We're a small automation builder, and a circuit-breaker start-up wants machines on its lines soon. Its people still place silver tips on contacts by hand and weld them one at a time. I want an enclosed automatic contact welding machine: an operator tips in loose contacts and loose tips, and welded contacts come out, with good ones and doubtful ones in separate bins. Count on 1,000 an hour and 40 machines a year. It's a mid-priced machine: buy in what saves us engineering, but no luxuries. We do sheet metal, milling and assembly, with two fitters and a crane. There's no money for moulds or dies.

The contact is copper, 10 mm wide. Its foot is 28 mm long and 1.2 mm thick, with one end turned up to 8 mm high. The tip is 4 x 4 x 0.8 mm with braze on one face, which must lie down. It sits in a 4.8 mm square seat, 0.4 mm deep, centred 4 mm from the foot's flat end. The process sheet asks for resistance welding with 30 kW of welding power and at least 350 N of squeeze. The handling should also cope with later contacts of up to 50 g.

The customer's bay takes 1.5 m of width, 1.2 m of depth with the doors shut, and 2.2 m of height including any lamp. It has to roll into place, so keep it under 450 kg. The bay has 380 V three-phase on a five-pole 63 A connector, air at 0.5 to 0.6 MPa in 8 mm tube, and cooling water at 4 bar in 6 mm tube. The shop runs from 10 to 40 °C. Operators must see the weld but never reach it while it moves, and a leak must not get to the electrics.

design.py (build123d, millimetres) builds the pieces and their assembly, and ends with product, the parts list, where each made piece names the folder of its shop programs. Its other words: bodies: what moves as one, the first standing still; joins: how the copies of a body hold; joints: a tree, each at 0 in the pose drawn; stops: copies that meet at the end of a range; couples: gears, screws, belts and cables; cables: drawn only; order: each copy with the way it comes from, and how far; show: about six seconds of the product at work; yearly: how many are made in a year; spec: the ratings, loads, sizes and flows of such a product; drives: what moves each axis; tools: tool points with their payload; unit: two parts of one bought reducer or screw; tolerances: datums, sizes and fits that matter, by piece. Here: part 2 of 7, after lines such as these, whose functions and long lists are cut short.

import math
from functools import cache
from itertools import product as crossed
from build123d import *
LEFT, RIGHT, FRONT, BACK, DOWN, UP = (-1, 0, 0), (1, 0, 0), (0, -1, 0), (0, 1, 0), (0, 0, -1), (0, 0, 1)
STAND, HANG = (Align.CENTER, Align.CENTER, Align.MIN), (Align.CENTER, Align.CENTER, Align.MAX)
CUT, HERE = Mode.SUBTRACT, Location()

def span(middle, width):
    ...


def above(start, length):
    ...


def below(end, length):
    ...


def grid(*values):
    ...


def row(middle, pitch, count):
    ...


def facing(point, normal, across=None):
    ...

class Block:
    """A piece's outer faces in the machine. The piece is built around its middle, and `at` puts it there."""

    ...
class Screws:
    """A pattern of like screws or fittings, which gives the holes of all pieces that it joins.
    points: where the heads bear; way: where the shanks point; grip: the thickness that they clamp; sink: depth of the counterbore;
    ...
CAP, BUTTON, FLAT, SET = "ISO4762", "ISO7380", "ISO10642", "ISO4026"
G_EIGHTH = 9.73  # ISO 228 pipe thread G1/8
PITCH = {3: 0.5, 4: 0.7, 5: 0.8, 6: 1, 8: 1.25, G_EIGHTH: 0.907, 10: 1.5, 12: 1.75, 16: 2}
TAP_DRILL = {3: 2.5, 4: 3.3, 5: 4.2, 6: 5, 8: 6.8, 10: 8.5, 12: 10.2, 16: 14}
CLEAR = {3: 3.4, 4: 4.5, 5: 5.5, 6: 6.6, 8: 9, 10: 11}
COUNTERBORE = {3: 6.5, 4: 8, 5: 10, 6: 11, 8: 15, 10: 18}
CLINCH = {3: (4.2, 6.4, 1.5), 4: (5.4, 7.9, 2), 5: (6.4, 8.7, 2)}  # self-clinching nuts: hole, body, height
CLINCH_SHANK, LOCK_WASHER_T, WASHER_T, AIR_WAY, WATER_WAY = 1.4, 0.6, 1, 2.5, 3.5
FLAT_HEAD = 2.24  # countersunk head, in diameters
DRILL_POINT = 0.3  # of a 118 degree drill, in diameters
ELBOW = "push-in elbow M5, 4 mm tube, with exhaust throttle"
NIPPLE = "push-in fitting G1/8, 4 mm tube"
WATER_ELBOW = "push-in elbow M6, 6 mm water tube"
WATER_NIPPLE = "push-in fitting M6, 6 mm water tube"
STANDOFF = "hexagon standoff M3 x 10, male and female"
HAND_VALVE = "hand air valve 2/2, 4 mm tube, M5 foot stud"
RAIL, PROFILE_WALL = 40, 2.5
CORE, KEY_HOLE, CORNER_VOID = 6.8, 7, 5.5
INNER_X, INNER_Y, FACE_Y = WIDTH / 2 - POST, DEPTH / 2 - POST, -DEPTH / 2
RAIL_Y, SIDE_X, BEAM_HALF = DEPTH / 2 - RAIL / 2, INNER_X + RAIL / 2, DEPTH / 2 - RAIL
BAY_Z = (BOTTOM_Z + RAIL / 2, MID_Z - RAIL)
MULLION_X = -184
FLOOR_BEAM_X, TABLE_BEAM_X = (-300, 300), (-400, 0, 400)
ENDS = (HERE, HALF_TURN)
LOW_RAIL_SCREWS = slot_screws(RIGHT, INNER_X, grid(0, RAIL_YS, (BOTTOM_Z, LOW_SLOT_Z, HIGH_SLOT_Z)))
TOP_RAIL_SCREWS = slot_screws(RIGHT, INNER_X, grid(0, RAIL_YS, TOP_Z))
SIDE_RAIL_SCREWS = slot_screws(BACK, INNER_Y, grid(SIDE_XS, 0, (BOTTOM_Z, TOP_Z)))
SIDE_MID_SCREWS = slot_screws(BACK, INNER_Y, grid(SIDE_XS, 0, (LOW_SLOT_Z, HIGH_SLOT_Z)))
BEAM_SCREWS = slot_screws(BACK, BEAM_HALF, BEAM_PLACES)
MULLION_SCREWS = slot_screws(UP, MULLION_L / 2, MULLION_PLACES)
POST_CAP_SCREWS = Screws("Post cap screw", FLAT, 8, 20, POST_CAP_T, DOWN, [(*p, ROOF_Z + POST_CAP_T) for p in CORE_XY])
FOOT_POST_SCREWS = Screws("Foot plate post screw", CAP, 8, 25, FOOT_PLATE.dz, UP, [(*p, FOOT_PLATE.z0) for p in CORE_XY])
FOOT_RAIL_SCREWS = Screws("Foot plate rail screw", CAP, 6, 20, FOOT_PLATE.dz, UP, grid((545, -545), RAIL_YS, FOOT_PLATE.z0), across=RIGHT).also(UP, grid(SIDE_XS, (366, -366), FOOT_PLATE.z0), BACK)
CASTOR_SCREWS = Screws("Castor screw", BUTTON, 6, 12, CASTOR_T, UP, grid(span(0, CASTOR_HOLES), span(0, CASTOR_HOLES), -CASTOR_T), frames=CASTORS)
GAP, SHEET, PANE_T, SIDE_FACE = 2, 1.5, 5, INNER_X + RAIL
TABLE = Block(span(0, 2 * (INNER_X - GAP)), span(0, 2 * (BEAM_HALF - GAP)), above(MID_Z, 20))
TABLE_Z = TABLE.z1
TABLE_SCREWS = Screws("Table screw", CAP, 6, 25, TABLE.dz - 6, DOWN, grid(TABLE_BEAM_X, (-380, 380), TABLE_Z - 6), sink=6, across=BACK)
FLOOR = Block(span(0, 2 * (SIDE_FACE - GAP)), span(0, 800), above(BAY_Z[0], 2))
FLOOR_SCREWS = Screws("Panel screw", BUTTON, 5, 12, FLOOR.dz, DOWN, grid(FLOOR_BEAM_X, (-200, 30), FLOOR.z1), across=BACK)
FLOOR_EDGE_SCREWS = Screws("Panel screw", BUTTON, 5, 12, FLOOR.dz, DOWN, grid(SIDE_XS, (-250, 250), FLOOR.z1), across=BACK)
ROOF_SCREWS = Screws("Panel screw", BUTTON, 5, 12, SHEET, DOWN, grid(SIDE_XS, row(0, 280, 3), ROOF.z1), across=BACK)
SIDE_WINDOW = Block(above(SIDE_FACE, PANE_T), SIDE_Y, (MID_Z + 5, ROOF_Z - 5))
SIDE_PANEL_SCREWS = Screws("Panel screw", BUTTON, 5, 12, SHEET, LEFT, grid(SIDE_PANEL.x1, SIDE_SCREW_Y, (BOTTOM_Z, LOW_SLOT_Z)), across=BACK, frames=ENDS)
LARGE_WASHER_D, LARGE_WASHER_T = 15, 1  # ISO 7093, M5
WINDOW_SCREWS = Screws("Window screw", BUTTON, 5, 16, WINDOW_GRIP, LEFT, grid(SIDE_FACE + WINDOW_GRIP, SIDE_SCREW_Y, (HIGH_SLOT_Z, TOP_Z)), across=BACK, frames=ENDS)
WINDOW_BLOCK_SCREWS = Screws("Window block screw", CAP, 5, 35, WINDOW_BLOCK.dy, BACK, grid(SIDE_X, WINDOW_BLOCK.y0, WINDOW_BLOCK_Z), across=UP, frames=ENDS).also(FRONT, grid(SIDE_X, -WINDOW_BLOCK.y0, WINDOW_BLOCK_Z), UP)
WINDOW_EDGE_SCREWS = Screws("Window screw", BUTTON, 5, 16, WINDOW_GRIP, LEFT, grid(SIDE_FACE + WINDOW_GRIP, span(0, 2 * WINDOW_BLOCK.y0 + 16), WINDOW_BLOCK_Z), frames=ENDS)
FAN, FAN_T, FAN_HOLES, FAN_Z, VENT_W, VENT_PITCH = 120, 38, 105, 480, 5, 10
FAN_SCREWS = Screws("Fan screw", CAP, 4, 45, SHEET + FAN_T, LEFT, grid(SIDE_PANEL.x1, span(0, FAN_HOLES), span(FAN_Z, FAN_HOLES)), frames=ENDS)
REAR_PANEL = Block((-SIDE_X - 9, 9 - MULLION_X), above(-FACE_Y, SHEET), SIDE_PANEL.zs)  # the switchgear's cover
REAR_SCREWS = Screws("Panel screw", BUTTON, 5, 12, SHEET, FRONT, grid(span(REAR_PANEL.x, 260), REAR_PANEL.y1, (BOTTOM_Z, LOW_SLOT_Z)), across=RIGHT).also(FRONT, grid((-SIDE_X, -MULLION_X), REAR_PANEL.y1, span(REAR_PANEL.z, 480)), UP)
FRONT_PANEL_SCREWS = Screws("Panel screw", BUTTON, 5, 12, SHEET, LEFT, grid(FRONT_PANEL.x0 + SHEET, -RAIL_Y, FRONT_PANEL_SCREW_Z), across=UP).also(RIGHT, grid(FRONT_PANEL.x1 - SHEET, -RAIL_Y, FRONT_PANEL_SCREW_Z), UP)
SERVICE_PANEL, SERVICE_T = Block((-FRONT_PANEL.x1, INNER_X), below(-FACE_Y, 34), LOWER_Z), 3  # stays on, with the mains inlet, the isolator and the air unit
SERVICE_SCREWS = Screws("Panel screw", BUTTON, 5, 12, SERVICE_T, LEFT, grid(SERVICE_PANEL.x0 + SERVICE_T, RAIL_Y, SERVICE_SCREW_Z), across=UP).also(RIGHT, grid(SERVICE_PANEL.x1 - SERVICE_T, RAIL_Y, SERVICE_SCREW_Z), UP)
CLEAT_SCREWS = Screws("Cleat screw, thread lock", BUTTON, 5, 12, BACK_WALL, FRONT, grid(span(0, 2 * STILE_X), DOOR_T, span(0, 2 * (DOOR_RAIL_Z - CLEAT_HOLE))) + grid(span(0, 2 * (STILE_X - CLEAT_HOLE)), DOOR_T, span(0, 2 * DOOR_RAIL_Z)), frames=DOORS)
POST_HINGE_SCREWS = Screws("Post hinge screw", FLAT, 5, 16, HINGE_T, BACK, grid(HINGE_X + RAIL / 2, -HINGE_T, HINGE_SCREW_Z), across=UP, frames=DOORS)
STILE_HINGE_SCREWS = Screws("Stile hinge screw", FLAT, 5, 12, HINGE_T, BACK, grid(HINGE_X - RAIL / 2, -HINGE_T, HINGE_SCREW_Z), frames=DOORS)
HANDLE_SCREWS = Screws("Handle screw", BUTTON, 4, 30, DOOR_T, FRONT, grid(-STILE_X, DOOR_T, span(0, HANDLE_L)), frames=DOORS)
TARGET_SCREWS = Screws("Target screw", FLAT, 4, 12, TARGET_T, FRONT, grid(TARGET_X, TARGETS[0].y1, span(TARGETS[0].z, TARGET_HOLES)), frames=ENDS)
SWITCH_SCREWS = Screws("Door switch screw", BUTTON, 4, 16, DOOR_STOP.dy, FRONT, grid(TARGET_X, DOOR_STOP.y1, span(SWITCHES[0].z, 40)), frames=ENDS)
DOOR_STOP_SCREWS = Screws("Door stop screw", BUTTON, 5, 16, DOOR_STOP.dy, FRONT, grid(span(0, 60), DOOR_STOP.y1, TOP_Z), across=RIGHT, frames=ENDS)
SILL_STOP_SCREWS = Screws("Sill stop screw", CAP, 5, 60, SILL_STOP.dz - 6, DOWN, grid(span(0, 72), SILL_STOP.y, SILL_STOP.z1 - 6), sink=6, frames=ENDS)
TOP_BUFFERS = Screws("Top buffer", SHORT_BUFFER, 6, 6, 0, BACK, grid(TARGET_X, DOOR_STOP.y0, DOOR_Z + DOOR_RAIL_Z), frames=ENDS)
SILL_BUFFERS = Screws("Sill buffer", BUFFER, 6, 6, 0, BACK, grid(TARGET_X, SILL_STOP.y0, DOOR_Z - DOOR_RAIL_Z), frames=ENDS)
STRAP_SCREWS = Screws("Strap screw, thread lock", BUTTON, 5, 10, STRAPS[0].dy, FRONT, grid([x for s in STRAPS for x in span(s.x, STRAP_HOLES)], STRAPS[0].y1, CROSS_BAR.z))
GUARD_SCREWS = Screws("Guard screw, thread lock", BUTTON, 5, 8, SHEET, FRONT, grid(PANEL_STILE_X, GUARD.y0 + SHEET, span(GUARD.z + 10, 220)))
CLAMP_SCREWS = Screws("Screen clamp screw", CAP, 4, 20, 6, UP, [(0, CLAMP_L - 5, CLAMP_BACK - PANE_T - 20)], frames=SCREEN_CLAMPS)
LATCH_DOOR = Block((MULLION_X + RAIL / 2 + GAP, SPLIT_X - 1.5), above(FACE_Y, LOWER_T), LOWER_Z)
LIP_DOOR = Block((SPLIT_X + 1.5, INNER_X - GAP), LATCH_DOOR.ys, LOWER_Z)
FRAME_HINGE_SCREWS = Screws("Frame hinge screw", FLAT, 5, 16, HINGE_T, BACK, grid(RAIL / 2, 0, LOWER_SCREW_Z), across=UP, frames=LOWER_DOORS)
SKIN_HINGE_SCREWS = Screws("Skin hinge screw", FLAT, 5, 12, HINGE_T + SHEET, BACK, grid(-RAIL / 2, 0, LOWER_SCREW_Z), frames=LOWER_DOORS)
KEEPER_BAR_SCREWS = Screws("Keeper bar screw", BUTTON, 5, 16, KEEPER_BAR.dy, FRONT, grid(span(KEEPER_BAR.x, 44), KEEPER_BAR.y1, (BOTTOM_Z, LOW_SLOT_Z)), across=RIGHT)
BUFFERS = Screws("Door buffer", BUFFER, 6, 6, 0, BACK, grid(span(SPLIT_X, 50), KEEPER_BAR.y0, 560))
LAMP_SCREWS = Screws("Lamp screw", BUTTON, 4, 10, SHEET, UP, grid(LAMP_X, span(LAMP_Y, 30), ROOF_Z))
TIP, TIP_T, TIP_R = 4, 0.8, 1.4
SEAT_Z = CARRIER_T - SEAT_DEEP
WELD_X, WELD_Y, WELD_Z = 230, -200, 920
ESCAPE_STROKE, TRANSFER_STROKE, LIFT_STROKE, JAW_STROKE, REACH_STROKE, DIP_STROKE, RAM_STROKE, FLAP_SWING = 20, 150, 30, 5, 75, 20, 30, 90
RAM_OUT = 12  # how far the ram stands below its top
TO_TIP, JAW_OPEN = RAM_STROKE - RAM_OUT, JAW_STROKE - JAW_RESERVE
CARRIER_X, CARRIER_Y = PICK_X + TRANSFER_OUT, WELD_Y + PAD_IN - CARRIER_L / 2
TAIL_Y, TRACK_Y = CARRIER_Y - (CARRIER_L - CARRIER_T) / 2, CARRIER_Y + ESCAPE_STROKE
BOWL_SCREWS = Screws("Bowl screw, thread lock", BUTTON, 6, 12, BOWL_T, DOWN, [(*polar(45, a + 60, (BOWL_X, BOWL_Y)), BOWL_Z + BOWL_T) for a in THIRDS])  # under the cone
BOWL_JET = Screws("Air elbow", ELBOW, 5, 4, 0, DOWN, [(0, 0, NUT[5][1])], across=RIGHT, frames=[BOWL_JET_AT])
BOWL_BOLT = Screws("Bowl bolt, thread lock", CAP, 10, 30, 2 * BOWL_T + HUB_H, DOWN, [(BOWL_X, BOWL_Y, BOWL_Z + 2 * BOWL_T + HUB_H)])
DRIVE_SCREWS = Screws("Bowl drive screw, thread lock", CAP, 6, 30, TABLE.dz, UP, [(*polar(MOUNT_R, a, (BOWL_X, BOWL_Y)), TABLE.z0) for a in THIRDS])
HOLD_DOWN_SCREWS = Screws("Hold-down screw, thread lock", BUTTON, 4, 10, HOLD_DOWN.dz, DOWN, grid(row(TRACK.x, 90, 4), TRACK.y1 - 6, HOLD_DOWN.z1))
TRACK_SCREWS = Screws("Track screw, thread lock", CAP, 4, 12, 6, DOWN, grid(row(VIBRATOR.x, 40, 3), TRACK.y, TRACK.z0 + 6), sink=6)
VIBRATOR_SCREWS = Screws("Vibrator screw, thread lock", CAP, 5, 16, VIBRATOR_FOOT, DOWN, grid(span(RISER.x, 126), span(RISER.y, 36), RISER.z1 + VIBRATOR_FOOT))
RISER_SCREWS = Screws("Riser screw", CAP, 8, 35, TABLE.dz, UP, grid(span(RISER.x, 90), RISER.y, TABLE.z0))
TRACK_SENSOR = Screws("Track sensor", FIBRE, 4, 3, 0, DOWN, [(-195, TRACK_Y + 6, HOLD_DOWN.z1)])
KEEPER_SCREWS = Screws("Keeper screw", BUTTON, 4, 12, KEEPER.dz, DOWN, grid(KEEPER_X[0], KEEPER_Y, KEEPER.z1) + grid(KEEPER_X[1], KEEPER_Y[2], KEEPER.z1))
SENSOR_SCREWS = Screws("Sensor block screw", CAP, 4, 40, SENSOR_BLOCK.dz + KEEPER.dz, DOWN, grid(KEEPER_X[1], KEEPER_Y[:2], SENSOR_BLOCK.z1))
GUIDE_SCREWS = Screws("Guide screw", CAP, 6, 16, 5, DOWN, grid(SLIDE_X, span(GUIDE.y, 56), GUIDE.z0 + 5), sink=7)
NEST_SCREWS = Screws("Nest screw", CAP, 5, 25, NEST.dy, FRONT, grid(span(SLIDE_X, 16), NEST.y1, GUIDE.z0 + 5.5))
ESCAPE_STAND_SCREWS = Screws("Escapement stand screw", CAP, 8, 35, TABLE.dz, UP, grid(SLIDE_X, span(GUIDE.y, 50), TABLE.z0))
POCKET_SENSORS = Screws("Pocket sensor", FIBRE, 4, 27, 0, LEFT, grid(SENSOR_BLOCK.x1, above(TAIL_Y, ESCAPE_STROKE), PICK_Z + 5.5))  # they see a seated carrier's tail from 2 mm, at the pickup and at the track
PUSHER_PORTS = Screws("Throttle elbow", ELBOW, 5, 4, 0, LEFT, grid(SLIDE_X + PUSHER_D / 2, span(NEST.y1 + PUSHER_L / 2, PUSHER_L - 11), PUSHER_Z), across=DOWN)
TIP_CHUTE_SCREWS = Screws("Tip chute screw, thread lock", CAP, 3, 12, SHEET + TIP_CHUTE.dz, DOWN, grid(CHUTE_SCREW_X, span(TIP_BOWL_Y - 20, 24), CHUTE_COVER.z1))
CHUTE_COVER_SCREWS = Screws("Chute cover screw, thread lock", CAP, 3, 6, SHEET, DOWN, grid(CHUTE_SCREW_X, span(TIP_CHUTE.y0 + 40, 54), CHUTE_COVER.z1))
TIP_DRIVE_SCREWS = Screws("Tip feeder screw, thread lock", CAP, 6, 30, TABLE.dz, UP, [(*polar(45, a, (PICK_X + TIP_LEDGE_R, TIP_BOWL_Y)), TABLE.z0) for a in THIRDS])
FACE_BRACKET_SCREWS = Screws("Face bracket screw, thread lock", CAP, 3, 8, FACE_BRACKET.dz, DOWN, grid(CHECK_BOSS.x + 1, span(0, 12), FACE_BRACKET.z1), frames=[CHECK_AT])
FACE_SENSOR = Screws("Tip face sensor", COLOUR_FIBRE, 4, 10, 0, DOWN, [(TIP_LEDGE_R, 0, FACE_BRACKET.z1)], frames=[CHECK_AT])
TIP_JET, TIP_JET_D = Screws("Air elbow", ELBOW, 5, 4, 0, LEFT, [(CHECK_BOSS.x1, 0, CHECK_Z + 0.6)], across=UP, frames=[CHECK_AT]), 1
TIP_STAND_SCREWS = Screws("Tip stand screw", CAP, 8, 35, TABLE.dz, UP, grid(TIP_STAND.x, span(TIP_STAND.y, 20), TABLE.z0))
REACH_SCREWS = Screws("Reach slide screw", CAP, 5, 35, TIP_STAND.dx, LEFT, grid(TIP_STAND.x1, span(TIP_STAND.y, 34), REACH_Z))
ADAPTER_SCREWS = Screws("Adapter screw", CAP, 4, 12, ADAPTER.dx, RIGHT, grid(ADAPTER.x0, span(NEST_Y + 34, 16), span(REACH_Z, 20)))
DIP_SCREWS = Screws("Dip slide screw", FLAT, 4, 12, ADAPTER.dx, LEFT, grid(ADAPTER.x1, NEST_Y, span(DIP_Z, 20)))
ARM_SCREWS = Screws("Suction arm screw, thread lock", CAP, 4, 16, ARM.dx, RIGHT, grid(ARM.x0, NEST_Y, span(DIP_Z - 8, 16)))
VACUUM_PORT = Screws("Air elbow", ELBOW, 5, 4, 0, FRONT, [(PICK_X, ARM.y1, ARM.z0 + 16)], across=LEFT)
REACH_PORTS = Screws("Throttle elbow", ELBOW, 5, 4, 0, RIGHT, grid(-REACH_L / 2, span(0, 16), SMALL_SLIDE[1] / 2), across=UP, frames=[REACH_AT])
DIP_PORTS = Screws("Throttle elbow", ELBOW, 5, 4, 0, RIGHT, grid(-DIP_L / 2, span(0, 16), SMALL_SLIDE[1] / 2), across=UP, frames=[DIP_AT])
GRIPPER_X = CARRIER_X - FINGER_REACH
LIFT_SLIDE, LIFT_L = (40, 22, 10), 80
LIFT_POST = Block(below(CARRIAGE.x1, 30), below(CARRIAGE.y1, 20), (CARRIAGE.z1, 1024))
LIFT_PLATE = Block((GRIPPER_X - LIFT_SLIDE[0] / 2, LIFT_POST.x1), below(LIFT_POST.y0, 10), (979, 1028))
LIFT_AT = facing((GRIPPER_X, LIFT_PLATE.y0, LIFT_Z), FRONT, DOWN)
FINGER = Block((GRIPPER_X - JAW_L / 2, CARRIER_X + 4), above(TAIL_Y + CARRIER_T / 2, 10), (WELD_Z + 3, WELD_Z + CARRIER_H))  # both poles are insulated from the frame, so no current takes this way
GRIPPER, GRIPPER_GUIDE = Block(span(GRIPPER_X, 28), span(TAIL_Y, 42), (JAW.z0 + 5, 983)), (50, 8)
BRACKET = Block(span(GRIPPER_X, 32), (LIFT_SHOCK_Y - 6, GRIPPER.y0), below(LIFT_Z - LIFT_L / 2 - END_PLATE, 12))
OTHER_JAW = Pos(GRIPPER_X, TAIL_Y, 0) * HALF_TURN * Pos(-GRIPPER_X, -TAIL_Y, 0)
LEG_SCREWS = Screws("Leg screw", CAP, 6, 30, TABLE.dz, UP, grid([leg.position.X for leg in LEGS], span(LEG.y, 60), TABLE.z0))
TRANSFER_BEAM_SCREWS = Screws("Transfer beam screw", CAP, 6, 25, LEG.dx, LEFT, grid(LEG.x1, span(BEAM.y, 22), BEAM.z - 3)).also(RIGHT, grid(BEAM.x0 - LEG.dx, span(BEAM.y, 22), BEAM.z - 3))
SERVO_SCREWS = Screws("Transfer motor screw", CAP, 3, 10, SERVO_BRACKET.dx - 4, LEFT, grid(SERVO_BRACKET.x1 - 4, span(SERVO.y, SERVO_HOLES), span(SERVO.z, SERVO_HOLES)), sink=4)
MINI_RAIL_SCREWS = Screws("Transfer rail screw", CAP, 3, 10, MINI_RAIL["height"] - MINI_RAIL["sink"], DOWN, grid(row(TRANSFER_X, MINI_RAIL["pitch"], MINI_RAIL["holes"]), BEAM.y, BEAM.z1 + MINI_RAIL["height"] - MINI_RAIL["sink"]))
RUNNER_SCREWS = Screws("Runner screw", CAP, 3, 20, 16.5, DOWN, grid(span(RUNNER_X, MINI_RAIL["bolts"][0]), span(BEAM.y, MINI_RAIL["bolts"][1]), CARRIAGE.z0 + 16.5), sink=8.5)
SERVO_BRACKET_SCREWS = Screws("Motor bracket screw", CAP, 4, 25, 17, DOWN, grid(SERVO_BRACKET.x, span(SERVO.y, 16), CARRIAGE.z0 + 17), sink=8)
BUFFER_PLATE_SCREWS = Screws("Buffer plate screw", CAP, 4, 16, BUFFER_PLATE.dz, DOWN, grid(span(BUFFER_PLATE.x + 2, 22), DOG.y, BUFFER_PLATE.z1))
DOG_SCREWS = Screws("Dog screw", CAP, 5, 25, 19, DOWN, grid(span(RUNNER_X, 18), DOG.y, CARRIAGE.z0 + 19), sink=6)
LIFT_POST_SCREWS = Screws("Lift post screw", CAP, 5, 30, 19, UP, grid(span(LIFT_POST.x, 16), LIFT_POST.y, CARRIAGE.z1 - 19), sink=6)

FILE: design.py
LIFT_PLATE_SCREWS = Screws("Lift plate screw", CAP, 5, 16, 5, BACK, grid(LIFT_POST.x - 6, LIFT_PLATE.y1 - 5, span(LIFT_PLATE.z - 2, 28)) + [(LIFT_POST.x + 6, LIFT_PLATE.y1 - 5, LIFT_PLATE.z - 2)], sink=5)
LIFT_SCREWS = Screws("Lift slide screw", CAP, 5, 16, LIFT_PLATE.dy, FRONT, grid(span(GRIPPER_X, 22), LIFT_PLATE.y1, span(LIFT_PLATE.z + 3, 26)))
BRACKET_SCREWS = Screws("Gripper bracket screw", CAP, 4, 12, BRACKET.dz - 6, UP, grid(span(GRIPPER_X, 20), LIFT_PLATE.y0 - sum(LIFT_SLIDE[1:]) + 8, BRACKET.z0 + 6), sink=6)
GRIPPER_SCREWS = Screws("Gripper screw", CAP, 4, 50, GRIPPER.dy, FRONT, grid(span(GRIPPER_X, 18), GRIPPER.y1, BRACKET.z))
FINGER_SCREWS = Screws("Finger screw, thread lock", FLAT, 3, 10, FINGER.dz, UP, grid(span(GRIPPER_X, 10), FINGER.y, FINGER.z0), frames=(HERE, OTHER_JAW))
LIFT_PORTS = Screws("Throttle elbow", ELBOW, 5, 4, 0, RIGHT, grid(-LIFT_L / 2, span(0, 20), LIFT_SLIDE[1] / 2), across=DOWN, frames=[LIFT_AT])  # its own shock absorber stops 200 mm/s in 6 mm, at a third of g: the tip stays in its seat
GRIPPER_PORTS = Screws("Throttle elbow", ELBOW, 5, 4, 0, DOWN, grid(GRIPPER_X, span(TAIL_Y, 16), GRIPPER.z1), across=LEFT)

# ---- Welding head
BASE = Block((208, 492), (-300, -125), (810, 835))
BASE_RISERS = [Block(xs, BASE.ys, (TABLE_Z, BASE.z0)) for xs in (above(BASE.x0, 30), below(BASE.x1, 30))]
RISER_X, DOWEL_D, DOWEL_L, DOWEL_Y = [r.x for r in BASE_RISERS], 8, 24, -255
DOWELS = [Pos(p) for p in grid(RISER_X, DOWEL_Y, BASE_RISERS[0].zs)]  # in line through each riser, so that they place the head on the table
BASE_COVER, BASE_COVER_R = Block(span(BASE.x, 290), below(BASE.y0, 3), (TABLE_Z + 2, 839)), 15
PULL_W, PULL_H, PULL_OUT = 102, 28, 24
PULL_AT = facing((367, BASE_COVER.y0, 801), FRONT, RIGHT)
COLUMN_W, NOSE_X, NOSE_Z = 110, 292, 1075
COLUMN = [Block((306, 446), ys, (BASE.z1, 1370)) for ys in (above(WELD_Y - COLUMN_W / 2, 20), below(WELD_Y + COLUMN_W / 2, 20))]
CHEEK, COLUMN_Y = COLUMN[0], [c.y for c in COLUMN]
RIB, TUBE_HOLE = Block(span(CHEEK.x, 130), (CHEEK.y1, COLUMN[1].y0), span(1222, 20)), 24
COLUMN_TIE = Block(span(CHEEK.x1 - 12, 16), RIB.ys, span(1116, 16))
RAIL_PLATE = Block(below(CHEEK.x0, 28), span(WELD_Y, 106), (NOSE_Z, CHEEK.z1))
TOP_PLATE, NOSE_CHAMFER, ROD_HOLE = Block((192, 453), span(WELD_Y, 126), above(CHEEK.z1, 12)), 25, 20
HEAD_CAP = Block((197, 449), span(WELD_Y, 120), above(TOP_PLATE.z1, 76))
RAM_COVER = Block((203, NOSE_X), span(WELD_Y, RAIL_PLATE.dy + 2 * SHEET), (RAIL_PLATE.z0, CHEEK.z1 - 1))
LUG_X, LUG_Y = (270, 418), span(WELD_Y, HEAD_CAP.dy - 2 * SHEET - 12)
LUGS = [Block(span(x, 28), span(y, 12), above(TOP_PLATE.z1, 16)) for x, y in grid(LUG_X, LUG_Y)]
RAM_RAIL = dict(length=280, width=20, height=17.5, pitch=60, holes=5, screw=5, sink=8.5, total=30, block=(77.5, 50.5, 44), bolts=(36, 32))  # profile rail 20
RAM_RAIL_Z, RAM_BLOCK_Z = 1218, (1150, 1230)
RAM_RAIL_AT, RAM_BLOCKS = facing((RAIL_PLATE.x0, WELD_Y, RAM_RAIL_Z), LEFT, UP), [facing((RAIL_PLATE.x0, WELD_Y, z), LEFT, UP) for z in RAM_BLOCK_Z]
ELECTRODE_D, ELECTRODE_FACE, ELECTRODE_TAPER, ELECTRODE_OUT = 10, 6, 4, 20  # a dressed electrode is set out again in its clamp, by up to 6 mm
CLAMP_GAP, CLAMP_H, PORT_FLAT, PORT_FLAT_W = 0.5, 18, 1, 14
HOLDER_D, HOLDER_H = 52, 48
HOLDER_Z = WELD_Z + SEAT_Z + TIP_T + TO_TIP + ELECTRODE_OUT
HOLDER_AT = Pos(WELD_X, WELD_Y, HOLDER_Z)
WATER_BORE, WATER_DEEP, ORING_SEAT, ORING_CORD, ORING_SQUEEZE = 10, 23, 14, 2, 0.4
FOOT_X_RANGE, FOOT_Y_RANGE = (198, 290), span(WELD_Y, 68)
SHUNT_GAP, SHUNT_END_L, SHUNT_END_T = 12, 30, 14  # the shunt's pressed ends stand so far behind the earthed ram foot
SHUNT_Y = above(FOOT_Y_RANGE[1] + SHUNT_GAP, SHUNT_END_L)
COPPER_BLOCK = Block(FOOT_X_RANGE, (FOOT_Y_RANGE[0], SHUNT_Y[1]), above(HOLDER_Z + HOLDER_H, 23))
INSULATOR = Block(FOOT_X_RANGE, FOOT_Y_RANGE, above(COPPER_BLOCK.z1, 3))
RAM_FOOT = Block(FOOT_X_RANGE, FOOT_Y_RANGE, above(INSULATOR.z1, 22))
RAM = Block(span(WELD_X, 2 * (RAIL_PLATE.x0 - RAM_RAIL["total"] - WELD_X)), span(WELD_Y, 48), (RAM_FOOT.z1, 1325))
SPRING_BORE, SPRING_DEEP, COLLAR_D, COLLAR_H, PLUNGER_D, PLUNGER_M, PLUNGER_STUD, PLUNGER_FLOAT, TOMMY_D = 26, 48, 25, 8, 12, 8, 12, 14, 4
SPRING_D, SPRING_WIRE, SPRING_COILS, SPRING_L, SPRING_FREE = 24, 4, 5, SPRING_DEEP - COLLAR_H, 42  # 63 N/mm: 126 N as fitted, 400 N after 4.4 mm more
RETAINER, RETAINER_CORNER = Block(RAM.xs, (WELD_Y - 46, RAM.y1), above(RAM.z1, 8)), 14
STOP_X, STOP_Y, STOP_OVER = 240, WELD_Y - 37, 1.5  # without a part, the ram stops 0.4 short of the lower electrode
STOP_SCREW = Screws("Stroke screw", SET, 8, 35, 0, DOWN, [(STOP_X, STOP_Y, RETAINER.z1 + 12)])
STOP_BLOCK = Block((STOP_X - 8, RAIL_PLATE.x0), span(STOP_Y, 18), below(RETAINER.z1 + 12 - STOP_SCREW.length - TO_TIP - STOP_OVER, 32))
PRESS_W, PRESS_L, PRESS_HOLES, PRESS_BORE, PRESS_STROKE, PRESS_ROD, PRESS_ROD_OUT = 45, 73, 34, 32, 40, 16, 7 + RAM_OUT  # CQ2 pattern, 32 mm bore; the rod goes 35 of its 40 mm
PRESS_BOSS, PRESS_PORT_Z = 4.5, (TOP_PLATE.z1 + 10.5, TOP_PLATE.z1 + PRESS_L - 7.5)  # the lower port raises, the upper one presses
PRESS_AT = Pos(WELD_X, WELD_Y, TOP_PLATE.z1)
PLUNGER_L = TOP_PLATE.z1 - PRESS_ROD_OUT - RAM.z1
CHECK_VALVE = Block((330, 366), span(WELD_Y, 36), above(TOP_PLATE.z1, 38))  # holds the ram up without air
BLEED_D, BLEED_L = 8, 32  # its button lets the trapped air out, through a hole in the cap
SCALE = Block(below(RAM.x1, 10), above(RAM.y1, 1.5), (1160, 1240))
READ_HEAD = Block((SCALE.x0, RAIL_PLATE.x0), above(SCALE.y1 + 1, 16), span(1195, 50))
BASE_BOLTS = Screws("Head bolt", CAP, 10, 100, BASE.z1 - 11 - TABLE_Z, DOWN, grid(RISER_X, span(BASE.y, 145), BASE.z1 - 11), sink=11)
BASE_COVER_SCREWS = Screws("Base cover screw", BUTTON, 5, 12, BASE_COVER.dy, BACK, grid(RISER_X, BASE_COVER.y0, TABLE_Z + 22))
PULL_SCREWS = Screws("Pull screw", BUTTON, 5, 16, BASE_COVER.dy, UP, grid(span(0, 80), 0, -BASE_COVER.dy), frames=[PULL_AT])
COLUMN_SCREWS = Screws("Column screw", CAP, 10, 40, BASE.dz, UP, grid(span(CHEEK.x, 90), COLUMN_Y, BASE.z0))
RIB_SCREW_X = row(CHEEK.x, 35, 4)
RIB_SCREWS = Screws("Rib screw", BUTTON, 6, 30, CHEEK.dy, BACK, grid(RIB_SCREW_X, CHEEK.y0, RIB.z)).also(FRONT, grid(RIB_SCREW_X, COLUMN[1].y1, RIB.z))
TIE_SCREWS = Screws("Rib screw", BUTTON, 6, 30, CHEEK.dy, BACK, [(COLUMN_TIE.x, CHEEK.y0, COLUMN_TIE.z)]).also(FRONT, [(COLUMN_TIE.x, COLUMN[1].y1, COLUMN_TIE.z)])
RAIL_PLATE_SCREWS = Screws("Rail plate screw", CAP, 6, 30, RAIL_PLATE.dx - 7, RIGHT, grid(RAIL_PLATE.x0 + 7, COLUMN_Y, (1110, 1300)), sink=7)
TOP_PLATE_SCREWS = Screws("Top plate screw", CAP, 8, 25, TOP_PLATE.dz, DOWN, grid(span(CHEEK.x - 20, 60), COLUMN_Y, TOP_PLATE.z1))
LUG_SCREWS = Screws("Cap lug screw", CAP, 4, 25, LUGS[0].dz, DOWN, [(x, lug.y, lug.z1) for lug in LUGS for x in span(lug.x, 18)])
HEAD_CAP_SCREWS = Screws("Head cap screw", BUTTON, 4, 10, SHEET, BACK, grid(LUG_X, HEAD_CAP.y0, LUGS[0].z + 2)).also(FRONT, grid(LUG_X, HEAD_CAP.y1, LUGS[0].z + 2))
COVER_SCREW_X, COVER_SCREW_Z = 285, row(1251, 94, 3)
RAM_COVER_SCREWS = Screws("Ram cover screw", BUTTON, 4, 8, SHEET, BACK, grid(COVER_SCREW_X, RAM_COVER.y0, COVER_SCREW_Z)).also(FRONT, grid(COVER_SCREW_X, RAM_COVER.y1, COVER_SCREW_Z))
RAM_RAIL_SCREWS = Screws("Ram rail screw", CAP, 5, 20, RAM_RAIL["height"] - RAM_RAIL["sink"], RIGHT, grid(RAIL_PLATE.x0 - RAM_RAIL["height"] + RAM_RAIL["sink"], WELD_Y, row(RAM_RAIL_Z, RAM_RAIL["pitch"], RAM_RAIL["holes"])))
RAM_SCREWS = Screws("Ram screw", CAP, 5, 35, RAM.dx - 6, RIGHT, grid(RAM.x0 + 6, span(WELD_Y, RAM_RAIL["bolts"][1]), [z for block in RAM_BLOCK_Z for z in span(block, RAM_RAIL["bolts"][0])]), sink=6)
RETAINER_SCREWS = Screws("Retainer screw", CAP, 4, 16, RETAINER.dz, DOWN, grid(span(WELD_X, 24), span(WELD_Y, 36), RETAINER.z1))
STOP_BLOCK_SCREWS = Screws("Stop block screw", CAP, 5, 50, STOP_BLOCK.dx - 6, RIGHT, grid(STOP_BLOCK.x0 + 6, STOP_Y, span(STOP_BLOCK.z - 1, 14)), sink=6)
RAM_FOOT_SCREWS = Screws("Ram foot screw", CAP, 8, 30, RAM_FOOT.dz - 9, UP, grid(WELD_X, span(WELD_Y, 24), RAM_FOOT.z0 + 9), sink=9)
SLEEVE_D, SLEEVE_L, SLEEVE_FLANGE, SLEEVE_T = 8, 10, 14, 2  # insulating shoulder bush for M6
BLOCK_SCREWS = Screws("Copper block screw", CAP, 6, 40, SLEEVE_T + COPPER_BLOCK.dz + INSULATOR.dz, UP, grid(span(RAM_FOOT.x, 76), span(WELD_Y, 52), COPPER_BLOCK.z0 - SLEEVE_T))
HOLDER_SCREWS = Screws("Holder screw", CAP, 5, 25, COPPER_BLOCK.dz - 6, DOWN, grid(span(WELD_X, 26), span(WELD_Y, 26), COPPER_BLOCK.z1 - 6), sink=6)
UPPER_CLAMP_SCREWS = Screws("Upper clamp screw", CAP, 5, 25, 14, LEFT, grid(WELD_X + 14, span(WELD_Y, 22), HOLDER_Z + CLAMP_H / 2), sink=HOLDER_D / 2 - 14)
PRESS_SCREWS = Screws("Weld cylinder screw", CAP, 6, 20, TOP_PLATE.dz, UP, grid(span(WELD_X, PRESS_HOLES), span(WELD_Y, PRESS_HOLES), TOP_PLATE.z0))
CHECK_VALVE_SCREWS = Screws("Check valve screw", CAP, 4, 45, CHECK_VALVE.dz, DOWN, grid(CHECK_VALVE.x, span(WELD_Y, 26), CHECK_VALVE.z1))
READ_HEAD_SCREWS = Screws("Read head screw", CAP, 4, 12, 5, RIGHT, grid(RAIL_PLATE.x0 - 5, READ_HEAD.y, span(READ_HEAD.z, 40)))
PRESS_PORTS = Screws("Weld cylinder fitting", NIPPLE, G_EIGHTH, 6, 0, LEFT, grid(WELD_X + PRESS_W / 2 + PRESS_BOSS, WELD_Y, PRESS_PORT_Z))
HOLDER_INLET = Screws("Holder water elbow", WATER_ELBOW, 6, 5, 0, BACK, [(WELD_X, WELD_Y - HOLDER_D / 2 + PORT_FLAT, HOLDER_Z + 36)], across=RIGHT)
HOLDER_OUTLET = Screws("Holder water fitting", WATER_NIPPLE, 6, 5, 0, LEFT, [(WELD_X + HOLDER_D / 2 - PORT_FLAT, WELD_Y, HOLDER_Z + 28)])

# ---- Welding circuit
BAR_W, BAR_T, BAR_R = 44, 10, 6
BAR_X = span(WELD_X, BAR_W)
TRANSFORMER = Block((330, 470), (-120, 160), above(TABLE_Z, 220))
BAR_INSULATOR = Block(BAR_X, (-240, -150), above(BASE.z1, 3))
LOWER_BAR = Block((BAR_X[0], TRANSFORMER.x0 - 2), (BAR_INSULATOR.y0, TRANSFORMER.y0 + BAR_W), above(BAR_INSULATOR.z1, BAR_T))
UPPER_BAR = Block(LOWER_BAR.xs, (SHUNT_Y[0], LOWER_BAR.y1 + 4 + BAR_W), above(880, BAR_T))
TABS = [Block(below(TRANSFORMER.x0, 50), below(bar.y1, BAR_W), below(bar.z0, 12)) for bar in (LOWER_BAR, UPPER_BAR)]
SHUNT_ENDS = [Block(BAR_X, SHUNT_Y, above(seat.z1, SHUNT_END_T)) for seat in (COPPER_BLOCK, UPPER_BAR)]
SHUNT_LEG = 10  # straight from each end into a half circle, which stays over R50 through the ram's stroke
ANVIL_Z = WELD_Z - 0.3  # the carrier passes over the lower electrode, and the ram springs it down
LOWER_HOLDER = Block(span(WELD_X, 32), span(WELD_Y, 32), (LOWER_BAR.z1, ANVIL_Z - 24))
CLAMP = Block(LOWER_HOLDER.xs, (LOWER_HOLDER.y0, WELD_Y - CLAMP_GAP), below(LOWER_HOLDER.z1, CLAMP_H))
TRANSFORMER_SCREWS = Screws("Transformer screw", CAP, 8, 35, TABLE.dz, UP, grid(span(TRANSFORMER.x, 110), span(TRANSFORMER.y, 220), TABLE.z0))
TAB_SCREWS = Screws("Busbar screw", CAP, 8, 20, BAR_T, DOWN, [(x, tab.y, tab.z1 + BAR_T) for tab in TABS for x in span(tab.x - 2, 22)])
LOWER_BAR_SCREWS = Screws("Lower bar screw", CAP, 6, 25, SLEEVE_T + BAR_T + BAR_INSULATOR.dz, DOWN, grid(WELD_X, (WELD_Y - 28, WELD_Y + 38), LOWER_BAR.z1 + SLEEVE_T))
LOWER_HOLDER_SCREWS = Screws("Lower holder screw", FLAT, 5, 20, BAR_T, UP, [(WELD_X + s, WELD_Y + s, LOWER_BAR.z0) for s in span(0, 20)])
ELECTRODE_CLAMP_SCREWS = Screws("Electrode clamp screw", CAP, 5, 20, CLAMP.dy - 5, BACK, grid(span(WELD_X, 20), CLAMP.y0 + 5, CLAMP.z), sink=5)
TOP_SHUNT_SCREWS = Screws("Upper shunt screw", CAP, 8, 25, SHUNT_ENDS[0].dz, DOWN, grid(span(WELD_X, 24), SHUNT_ENDS[0].y, SHUNT_ENDS[0].z1))
LOW_SHUNT_SCREWS = Screws("Lower shunt screw", CAP, 8, 25, SHUNT_ENDS[1].dz, DOWN, grid(span(WELD_X, 24), SHUNT_ENDS[1].y, SHUNT_ENDS[1].z1))
LOWER_WATER_Z = LOWER_HOLDER.z0 + 22
LOWER_WATER = Screws("Lower holder fitting", WATER_NIPPLE, 6, 5, 0, LEFT, [(LOWER_HOLDER.x1, WELD_Y, LOWER_WATER_Z)])
LOWER_WATER_ELBOW = Screws("Lower holder elbow", WATER_ELBOW, 6, 5, 0, FRONT, [(WELD_X, LOWER_HOLDER.y1, LOWER_WATER_Z)], across=RIGHT)
JET_ARM = Block((262, 345), below(CHEEK.y0, 12), span(880, 28))
JET_ARM_SCREWS = Screws("Jet arm screw", CAP, 5, 16, JET_ARM.dy - 5, BACK, grid(span(CHEEK.x0 + 20, 20), JET_ARM.y0 + 5, JET_ARM.z), sink=5)
JET_PORT = Screws("Air jet", "air jet nozzle M5 with bendable copper tube", 5, 5, 0, FRONT, [(JET_ARM.x0 + 12, JET_ARM.y1, JET_ARM.z)], across=LEFT)
JET_INLET = Screws("Air elbow", ELBOW, 5, 4, 0, BACK, [(JET_ARM.x0 + 12, JET_ARM.y0, JET_ARM.z)], across=DOWN)

# ---- Drop tube, sorter and bins
DROP_W, DROP_WALL, SORTER_T, FLAP_Z, SHAFT_D, SHAFT_FLAT = 60, 2, 4, 660, 12, 4
CHUTE_W, CHUTE_H, CHUTE_L, FLAP_L, SORTER_NECK = 100, 60, 135, 120, 104
SORTER = Block(span(CARRIER_X, 160), span(CARRIER_Y, CHUTE_W + 2 * SORTER_T), (FLAP_Z - 45, TABLE.z0))
DROP_TUBE = Block(span(CARRIER_X, DROP_W), span(CARRIER_Y, DROP_W), (TABLE.z0, 880))
SORTER_STRIPS = [Block(span(x, DROP_WALL), span(CARRIER_Y, CHUTE_W - 10), below(SORTER.z1 - SORTER_T, 7)) for x in span(CARRIER_X, 77)]  # they narrow the gap over the flap's raised edge, but leave it open beside the walls
BUSH_D, BUSH_L, BUSH_FLANGE, BUSH_T = 14, 9, 20, 1  # flanged plain bush 12 x 14 x 9
FLAP_AT = Pos(CARRIER_X, CARRIER_Y, FLAP_Z) * Rot(0, -FLAP_SWING / 2, 0)
FLAP_W, SHAFT_L, BUSH_PLAY = CHUTE_W - 2 * DROP_WALL - 1, SORTER.dy + 28, 0.07
CHUTES = [Pos(CARRIER_X, CARRIER_Y, FLAP_Z) * Rot(0, s * FLAP_SWING / 2, 0) * Pos(s * (FLAP_L / 2 + 3 + CHUTE_L / 2), 0, CHUTE_H / 2) * Rot(0, 90, 0) for s in (-1, 1)]  # each takes up the flap's slope
SHAFT_Y = below(SORTER.dy / 2 + 22, SHAFT_L)
BUSHES = [facing((CARRIER_X, CARRIER_Y + s * (SORTER.dy / 2 - SORTER_T), FLAP_Z), (0, s, 0)) for s in (1, -1)]
VANE_GAP, VANE_FLANGE, VANE_D, VANE_L, VANE_SHAFT, VANE_SHAFT_L, VANE_HOLES = 25, 6, 42, 34, 6, 15, 54
VANE_SOCKET = VANE_SHAFT + 0.1
VANE_AT = facing((CARRIER_X, SORTER.y1 + VANE_GAP, FLAP_Z), BACK, RIGHT)
SORTER_SCREWS = Screws("Sorter screw", CAP, 5, 25, TABLE.dz, DOWN, grid(span(CARRIER_X, 40), span(CARRIER_Y, 80), TABLE_Z))
FLAP_SCREWS = Screws("Flap screw, thread lock", BUTTON, 4, 10, SHEET, DOWN, grid(0, span(0, 76), SHAFT_FLAT + SHEET), frames=[FLAP_AT])  # outside the drop tube's bore
SHAFT_SCREW = Screws("Flap shaft screw, thread lock", SET, 3, 4, 0.5, DOWN, [(0, SHAFT_Y[1] - 6, VANE_SHAFT / 2 - 0.5 + 4)], frames=[FLAP_AT])
VANE_SCREWS = Screws("Flap actuator screw", CAP, 4, 35, VANE_GAP + VANE_FLANGE, FRONT, grid(span(CARRIER_X, VANE_HOLES), SORTER.y1 + VANE_GAP + VANE_FLANGE, FLAP_Z))
VANE_PORTS = Screws("Throttle elbow", ELBOW, 5, 4, 0, DOWN, grid(span(0, 22), 0, VANE_L), across=BACK, frames=[VANE_AT])

# ---- Bin compartment: a wall shuts it off from the switchgear and the fans
PARTITION = Block(FLOOR.xs, above(-FAN / 2 - 6, 30), (FLOOR.z1, BAY_Z[1]))
PARTITION_TOP = Block(TABLE.xs, below(PARTITION.y0, SHEET), (PARTITION.z1 - 30, TABLE.z0 - 9))  # fills the bays between the table's beams, up to its screws' heads
PORTS, PORT_D, PORT_BORE = ((-300, 300), (60, 590), (520, 300)), 40, 34  # for air, earth wires and 24 V
BIN, BIN_WALL, BIN_Z, BIN_PLAY, BIN_GUIDE_H, BIN_FOOT = (200, 300, 170), 2.5, 325, 2, 25, 26
BIN_X = span(CARRIER_X, 400)  # each comes straight out of its own door
BIN_SHELVES = [Block(span(x, BIN[0] + 2 * (BIN_PLAY + SHEET)), below(PARTITION.y0, BIN[1] + 6), (FLOOR.z1, BIN_Z)) for x in BIN_X]
BINS = [Pos(x, PARTITION.y0 - 4.5 - BIN[1] / 2, BIN_Z) for x in BIN_X]
BIN_SCREW_X = [x for middle in BIN_X for x in span(middle, 160)]
PARTITION_FOOT_SCREWS = Screws("Short panel screw", BUTTON, 5, 8, SHEET, DOWN, grid(row(0, 520, 3), PARTITION.y1 - 12, FLOOR.z1 + SHEET))
PARTITION_BEAM_SCREWS = Screws("Panel screw", BUTTON, 5, 12, SHEET, UP, grid(TABLE_BEAM_X, PARTITION.y1 - 12, PARTITION.z1 - SHEET), across=BACK)
PARTITION_TOP_SCREWS = Screws("Short panel screw", BUTTON, 5, 8, SHEET, BACK, grid(row(0, 340, 4), PARTITION_TOP.y0, PARTITION_TOP.z0 + 10))
BIN_BACK_SCREWS = Screws("Short panel screw", BUTTON, 5, 8, SHEET, BACK, grid(BIN_SCREW_X, PARTITION.y0 - SHEET, BIN_Z + 15))
BIN_FOOT_SCREWS = Screws("Short panel screw", BUTTON, 5, 8, SHEET, DOWN, grid(BIN_SCREW_X, BIN_SHELVES[0].y0 - 15, FLOOR.z1 + SHEET))

# ---- Controls, air and water on the table
MAST = Block((-128, -48), above(0, RAIL), (TABLE_Z, 1105))
SHELF_T = 4
SHELF = Block(MAST.xs, (MAST.y0 - SHELF_T, 110), (1075, 1118))
CONTROLLER = Block((-210, -20), (-20, 110), above(SHELF.z1, 60))
MAST_SLOTS = span(MAST.x, RAIL)
MAST_SCREWS = Screws("Mast screw", CAP, 8, 35, TABLE.dz, UP, grid(MAST_SLOTS, MAST.y, TABLE.z0))
SHELF_SCREWS = Screws("Shelf screw", BUTTON, 6, 12, SHELF_T, BACK, grid(MAST_SLOTS, SHELF.y0, 1090), across=UP)
CONTROLLER_SCREWS = Screws("Controller screw", BUTTON, 4, 10, SHELF_T, UP, grid(span(MAST.x, 56), (60, 95), SHELF.z1 - SHELF_T))
JET_VALVE = Screws("Bowl jet valve", HAND_VALVE, 5, 10, 0, RIGHT, [(MAST.x0, MAST.y, 1052)], across=UP)
TUBE_GUIDE, TUBE_GUIDE_HOLE = Block(above(MAST.x1, 76), MAST.ys, (960, 1010)), 7
GUIDE_HOLES = grid(row(TUBE_GUIDE.x + 6, 12, 5), span(MAST.y, 16))
TUBE_GUIDE_SCREWS = Screws("Tube guide screw", BUTTON, 5, 12, SHELF_T, LEFT, grid(MAST.x1 + SHELF_T, MAST.y, span(980, 22)), across=UP)
GAUGE_BRACKET, GAUGE_BRACKET_T = Block((40, 176), (-364, -326), (TABLE_Z, 846)), 4
REGULATOR = Block(span(90, 42), below(GAUGE_BRACKET.y0, 35), (772, 846))
PRESSURE_SWITCH = Block(span(150, 40), below(GAUGE_BRACKET.y0, 24), span(816, 42))
GAUGE_BRACKET_SCREWS = Screws("Gauge bracket screw", CAP, 5, 12, GAUGE_BRACKET_T, DOWN, grid(span(GAUGE_BRACKET.x, 100), GAUGE_BRACKET.y1 - 10, TABLE_Z + GAUGE_BRACKET_T))
REGULATOR_SCREWS = Screws("Regulator screw", CAP, 4, 10, 5, BACK, grid(span(REGULATOR.x, 56), REGULATOR.y1 - 5, span(815, 24)))
PRESSURE_SCREWS = Screws("Pressure switch screw", CAP, 4, 30, PRESSURE_SWITCH.dy, BACK, grid(PRESSURE_SWITCH.x0 + 7, PRESSURE_SWITCH.y0, span(PRESSURE_SWITCH.z, 22)))
VALVES, VALVE_PITCH, VALVE_PORT_GAP, MANIFOLD_FOOT = 9, 19, 16, 20  # seven valves for the drives, a double one for the jets, and the vacuum ejector
MANIFOLD = Block(span(60, 210), (230, 310), above(TABLE_Z, 52))
VALVE_X = row(MANIFOLD.x, VALVE_PITCH, VALVES)

MANIFOLD_SCREWS = Screws("Manifold screw", CAP, 4, 30, MANIFOLD_FOOT, DOWN, grid(span(MANIFOLD.x, 196), span(MANIFOLD.y, 56), TABLE_Z + MANIFOLD_FOOT))
SENSOR_BOX = Block(span(-200, 30), (90, 290), above(TABLE_Z, 22))
SENSOR_PORT_Y = row(SENSOR_BOX.y, 14, 12)
SENSOR_BOX_SCREWS = Screws("Sensor box screw", CAP, 4, 30, SENSOR_BOX.dz, DOWN, grid(SENSOR_BOX.x, span(SENSOR_BOX.y, 184), SENSOR_BOX.z1))
WATER_BLOCK = Block((500, 556), (80, 120), above(TABLE_Z, 40))
WATER_X = span(WATER_BLOCK.x, 28)
WATER_COIL = Block(span(WATER_X[0], 22), below(WATER_BLOCK.y0, 30), span(WATER_BLOCK.z, 28))  # of the shut-off valve
WATER_BLOCK_SCREWS = Screws("Water manifold screw", CAP, 6, 30, TABLE.dz, UP, grid(span(WATER_BLOCK.x, 36), WATER_BLOCK.y, TABLE.z0))
UNION_Y, UNION_Z, UNION_M, UNION_THREAD = (180, 150), 775, 14, 20  # water comes in and goes out above the table
UNIONS = [facing((SIDE_WINDOW.x1, y, UNION_Z), RIGHT) for y in UNION_Y]

# ---- Switchgear in the base, facing the rear panel
GEAR_Y, GEAR_FOOT, TOP_ROW_Z, LOW_ROW_Z, DUCT_Z = 240, 6, 560, 320, 425
BACKPLATE, BACKPLATE_T = Block((-560, 80), (GEAR_Y - 36, GEAR_Y + 130), (FLOOR.z1, BAY_Z[1])), 2  # its top flange roofs the gear
BREAKER = Block(span(20, 75), above(GEAR_Y, 70), span(TOP_ROW_Z, 130))
CONTACTOR = Block(span(-80, 75), above(GEAR_Y, 115), span(TOP_ROW_Z, 120))
SUPPLY = Block(span(-195, 97), above(GEAR_Y, 30), span(TOP_ROW_Z, 159))
PLC = Block(span(-420, 220), above(GEAR_Y, 86), span(LOW_ROW_Z, 90))
SERVO_DRIVER = Block(span(-270, 40), above(GEAR_Y, 76), span(LOW_ROW_Z, 100))
DUCT = Block((-540, 60), above(GEAR_Y, 60), span(DUCT_Z, 60))
DIN_RAIL = Block((-540, -270), above(GEAR_Y, 7.5), span(TOP_ROW_Z, 35))  # IEC 60715 top-hat rail
MCB, SAFETY_RELAY, RELAYS, TERMINALS = [Block(span(x, w), (GEAR_Y + 3, GEAR_Y + deep), span(TOP_ROW_Z, high)) for x, w, deep, high in ((-310, 36, 75, 82), (-360, 45, 115, 100), (-415, 48, 70, 78), (-485, 72, 48, 60))]
BOARD_W, BOARD_H, BOARD_T, BOARD_HOLES, BOARD_HOLE, STANDOFF_L = 130, 80, 1.6, (120, 70), 3.2, 10
BOARDS = [facing((x, GEAR_Y + STANDOFF_L, LOW_ROW_Z), BACK, LEFT) for x in (-166, -26)]
INVERTER = Block((140, 440), (90, 350), above(FLOOR.z1, 340))
BACKPLATE_FOOT_SCREWS = Screws("Short panel screw", BUTTON, 5, 8, BACKPLATE_T, DOWN, grid((-480, 0), BACKPLATE.y0 + 14, FLOOR.z1 + BACKPLATE_T))
BACKPLATE_TOP_SCREWS = Screws("Panel screw", BUTTON, 5, 12, BACKPLATE_T, UP, grid(TABLE_BEAM_X[:2], BACKPLATE.y1 - 14, BACKPLATE.z1 - BACKPLATE_T), across=BACK)
BREAKER_SCREWS, CONTACTOR_SCREWS, PLC_SCREWS, DRIVER_SCREWS = [Screws("Switchgear screw", CAP, 4, 10, GEAR_FOOT, FRONT, grid(span(b.x, b.dx - 20), GEAR_Y + GEAR_FOOT, span(b.z, b.dz + 12)))
                                                               for b in (BREAKER, CONTACTOR, PLC, SERVO_DRIVER)]
SUPPLY_SCREWS = Screws("Supply screw", CAP, 3, 5, BACKPLATE_T, BACK, grid(span(SUPPLY.x, 77), GEAR_Y - BACKPLATE_T, span(SUPPLY.z, 117)))
DUCT_SCREWS = Screws("Duct screw", BUTTON, 4, 6, 2, FRONT, grid(row(DUCT.x, 260, 3), GEAR_Y + 2, DUCT_Z))
DIN_SCREWS = Screws("DIN rail screw", BUTTON, 4, 6, 1, FRONT, grid(span(DIN_RAIL.x, 250), GEAR_Y + 1, TOP_ROW_Z))
SUPPLY_PLUG_X, INPUT_PLUG_X, OUTPUT_PLUG_X = -48, -24, 24
BOARD_XY = grid(row(0, BOARD_HOLES[0] / 2, 3), span(0, BOARD_HOLES[1]))
STANDOFFS = Screws("Board standoff", STANDOFF, 3, 5, 0, DOWN, [(*p, -STANDOFF_L) for p in BOARD_XY], frames=BOARDS)
BOARD_SCREWS = Screws("Board screw", CAP, 3, 6, BOARD_T, DOWN, [(*p, BOARD_T) for p in BOARD_XY], frames=BOARDS)
INVERTER_SCREWS = Screws("Inverter screw", CAP, 5, 10, 4, DOWN, grid(span(INVERTER.x, INVERTER.dx + 24), span(INVERTER.y, 200), FLOOR.z1 + 4))
TABLE_EARTH, FLOOR_EARTH, EARTH_Z = (460, 280), (4, 370), 220
EARTH_BAR = Block(span(0, 140), above(GEAR_Y, 8), span(EARTH_Z, 12))
EARTH_WAYS = row(EARTH_BAR.x, 8, 14)
EARTH_BAR_SCREWS = Screws("Earth bar screw", BUTTON, 5, 12, EARTH_BAR.dy, FRONT, grid(span(EARTH_BAR.x, 126), EARTH_BAR.y1, EARTH_BAR.z))
TABLE_EARTH_STUD = Screws("Table earth stud", BUTTON, 5, 12, LOCK_WASHER_T, UP, [(*TABLE_EARTH, TABLE.z0 - LOCK_WASHER_T)])
FLOOR_EARTH_STUD = Screws("Floor earth stud", BUTTON, 5, 6, LOCK_WASHER_T, DOWN, [(*FLOOR_EARTH, FLOOR.z1 + LOCK_WASHER_T)])
FRAME_EARTH_STUD = Screws("Frame earth stud", BUTTON, 5, 12, LOCK_WASHER_T + LARGE_WASHER_T, FRONT, [(MULLION_X, LOCK_WASHER_T + LARGE_WASHER_T - BEAM_HALF, EARTH_Z)], across=UP)  # its washer bridges the slot
EARTH_SCREWS = [TABLE_EARTH_STUD, FLOOR_EARTH_STUD, FRAME_EARTH_STUD]
STUD_M, STUD_L, STUD_FLANGE, STUD_FLANGE_T, DOOR_STUD_IN, DOOR_STUD_Z = 5, 12, 6.5, 1, 70, 620  # ISO 13918 PT, welded inside each painted panel before its coat
SERVICE_Y = SERVICE_PANEL.y1 - SERVICE_T
WELD_STUDS = {
    "Rear panel-1": facing((110, REAR_PANEL.y0, EARTH_Z + 60), FRONT), "Front panel-1": facing((-260, FACE_Y + SHEET, EARTH_Z), BACK),
    **{f"Side panel-{k + 1}": end * facing((SIDE_FACE, -300, EARTH_Z), LEFT) for k, end in enumerate(ENDS)},
    "Latch door-1": facing((LATCH_DOOR.x0 + DOOR_STUD_IN, FACE_Y + SHEET, DOOR_STUD_Z), BACK), "Lip door-1": facing((LIP_DOOR.x1 - DOOR_STUD_IN, FACE_Y + SHEET, DOOR_STUD_Z), BACK),
    "Service panel-1": facing((290, SERVICE_Y, EARTH_Z + 60), FRONT),
}
FLOOR_CLINCHED = [BACKPLATE_FOOT_SCREWS, INVERTER_SCREWS, FLOOR_EARTH_STUD, PARTITION_FOOT_SCREWS, BIN_FOOT_SCREWS]
GEAR_CLINCHED, PARTITION_CLINCHED = [BREAKER_SCREWS, CONTACTOR_SCREWS, PLC_SCREWS, DRIVER_SCREWS, DUCT_SCREWS, DIN_SCREWS], [PARTITION_TOP_SCREWS, BIN_BACK_SCREWS]
ISOLATOR_AT, ISOLATOR_HOLE = facing((490, SERVICE_Y, 560), FRONT, RIGHT), 12
ISOLATOR_SCREWS = Screws("Isolator screw", BUTTON, 4, 16, SERVICE_T + 4, UP, grid(span(0, 48), span(0, 48), -SERVICE_T - 4), frames=[ISOLATOR_AT])
AIR_UNIT_AT = facing((290, SERVICE_PANEL.y1, 560), BACK, LEFT)
AIR_UNIT_SCREWS = Screws("Air unit screw", BUTTON, 5, 12, SERVICE_T, UP, grid(span(0, 60), 0, -SERVICE_T), frames=[AIR_UNIT_AT])
GLAND_X, GLAND_Z, GLAND_M, GLAND_BORE, GLAND_THREAD = 400, (560, 595), 16, 10, 10  # the air tube, and the dump valve's lead
GLANDS = [facing((GLAND_X, SERVICE_PANEL.y1, z), BACK) for z in GLAND_Z]
INLET_AT, INLET_D, INLET_DEEP = facing((490, SERVICE_PANEL.y1, 310), BACK, LEFT), 64, 40  # IEC 60309, 63 A
INLET_SCREWS = Screws("Inlet screw", BUTTON, 5, 12, SERVICE_T, UP, grid(span(0, 77), span(0, 77), -SERVICE_T), frames=[INLET_AT])


# ======== Features that pieces share. They work in the BuildPart that is open; `at` is where that piece stands.
def seen_from(at, places, down=0):
    return Locations(*(at.inverse() * place * Pos(0, 0, -down) for place in places))


def drilled(d, depth):
    """A blind hole with the drill's point, at each open location."""
    Cylinder(d / 2, depth, align=HANG, mode=CUT)
    with Locations((0, 0, -depth)):
        Cone(0, d / 2, DRILL_POINT * d, align=HANG, mode=CUT)


def pierce(at, *patterns, d=None):
    """Clearance holes, with the counterbores or countersinks of their heads."""
    for s in patterns:
        with seen_from(at, s.local):
            Cylinder((d or CLEAR[s.d]) / 2, s.grip, align=HANG, mode=CUT)
            if s.kind == FLAT:
                Cone(s.d / 2, FLAT_HEAD * s.d / 2, (FLAT_HEAD - 1) * s.d / 2, align=HANG, mode=CUT)
            if s.sink:
                Cylinder(COUNTERBORE[s.d] / 2, s.sink, align=STAND, mode=CUT)


def tap(at, *patterns, through=None, pilot=None):
    """Tapped holes: through so much metal, or blind, 1.5 pitches deeper than the screw reaches and drilled two pitches further."""
    for s in patterns:
        depth = s.length - s.grip + math.ceil(1.5 * PITCH[s.d])
        with seen_from(at, s.local, s.grip):
            Cylinder(s.d / 2, through or depth, align=HANG, mode=CUT)
            if not through:
                drilled(TAP_DRILL[s.d], pilot or math.ceil(depth + 2 * PITCH[s.d]))


def sockets(at, *patterns):
    """The tapped holes of a bought unit."""
    for s in patterns:
        tap(at, s, through=s.length - s.grip + 1)


def clinch_holes(at, t, *patterns):
    for s in patterns:
        with seen_from(at, s.local, s.grip):
            Cylinder(CLINCH[s.d][0] / 2, t, align=HANG, mode=CUT)


def key_holes(at, *patterns):
    """Holes for the hex key that tightens the slot screws."""
    for s in patterns:
        with seen_from(at, s.local):
            Cylinder(KEY_HOLE / 2, 2 * RAIL, align=STAND, mode=CUT)


def box(block, at, mode=Mode.ADD):
    with seen_from(at, [block.at]):
        Box(*block.size, mode=mode)


def outline(*corners, r=0):
    with BuildSketch(mode=Mode.PRIVATE) as shape:
        Polygon(*corners, align=None)
        if r:
            fillet(shape.vertices(), r)
    face = shape.face()
    return face if face.normal_at().Z > 0 else -face


def folded(t, *middle, r=None):
    """The section of a sheet that is bent along this middle line, at the inside radius r, or one thickness."""
    line = [Vector(p) for p in middle]
    runs = [(b - a).normalized() for a, b in zip(line, line[1:])]
    turns = list(zip([runs[0], *runs], [*runs, runs[-1]]))
    sides = [Vector(0, 0, 1).cross(a + b) * (t / 2 / (1 + a.dot(b))) for a, b in turns]
    with BuildSketch(mode=Mode.PRIVATE) as section:
        add(outline(*(p - s for p, s in zip(line, sides)), *reversed([p + s for p, s in zip(line, sides)])))
        for p, s, (a, b) in list(zip(line, sides, turns))[1:-1]:
            inward = s * math.copysign(1, a.cross(b).Z)
            fillet(section.vertices().sort_by_distance(p + inward)[0], r or t)
            fillet(section.vertices().sort_by_distance(p - inward)[0], (r or t) + t)
    return section.face()
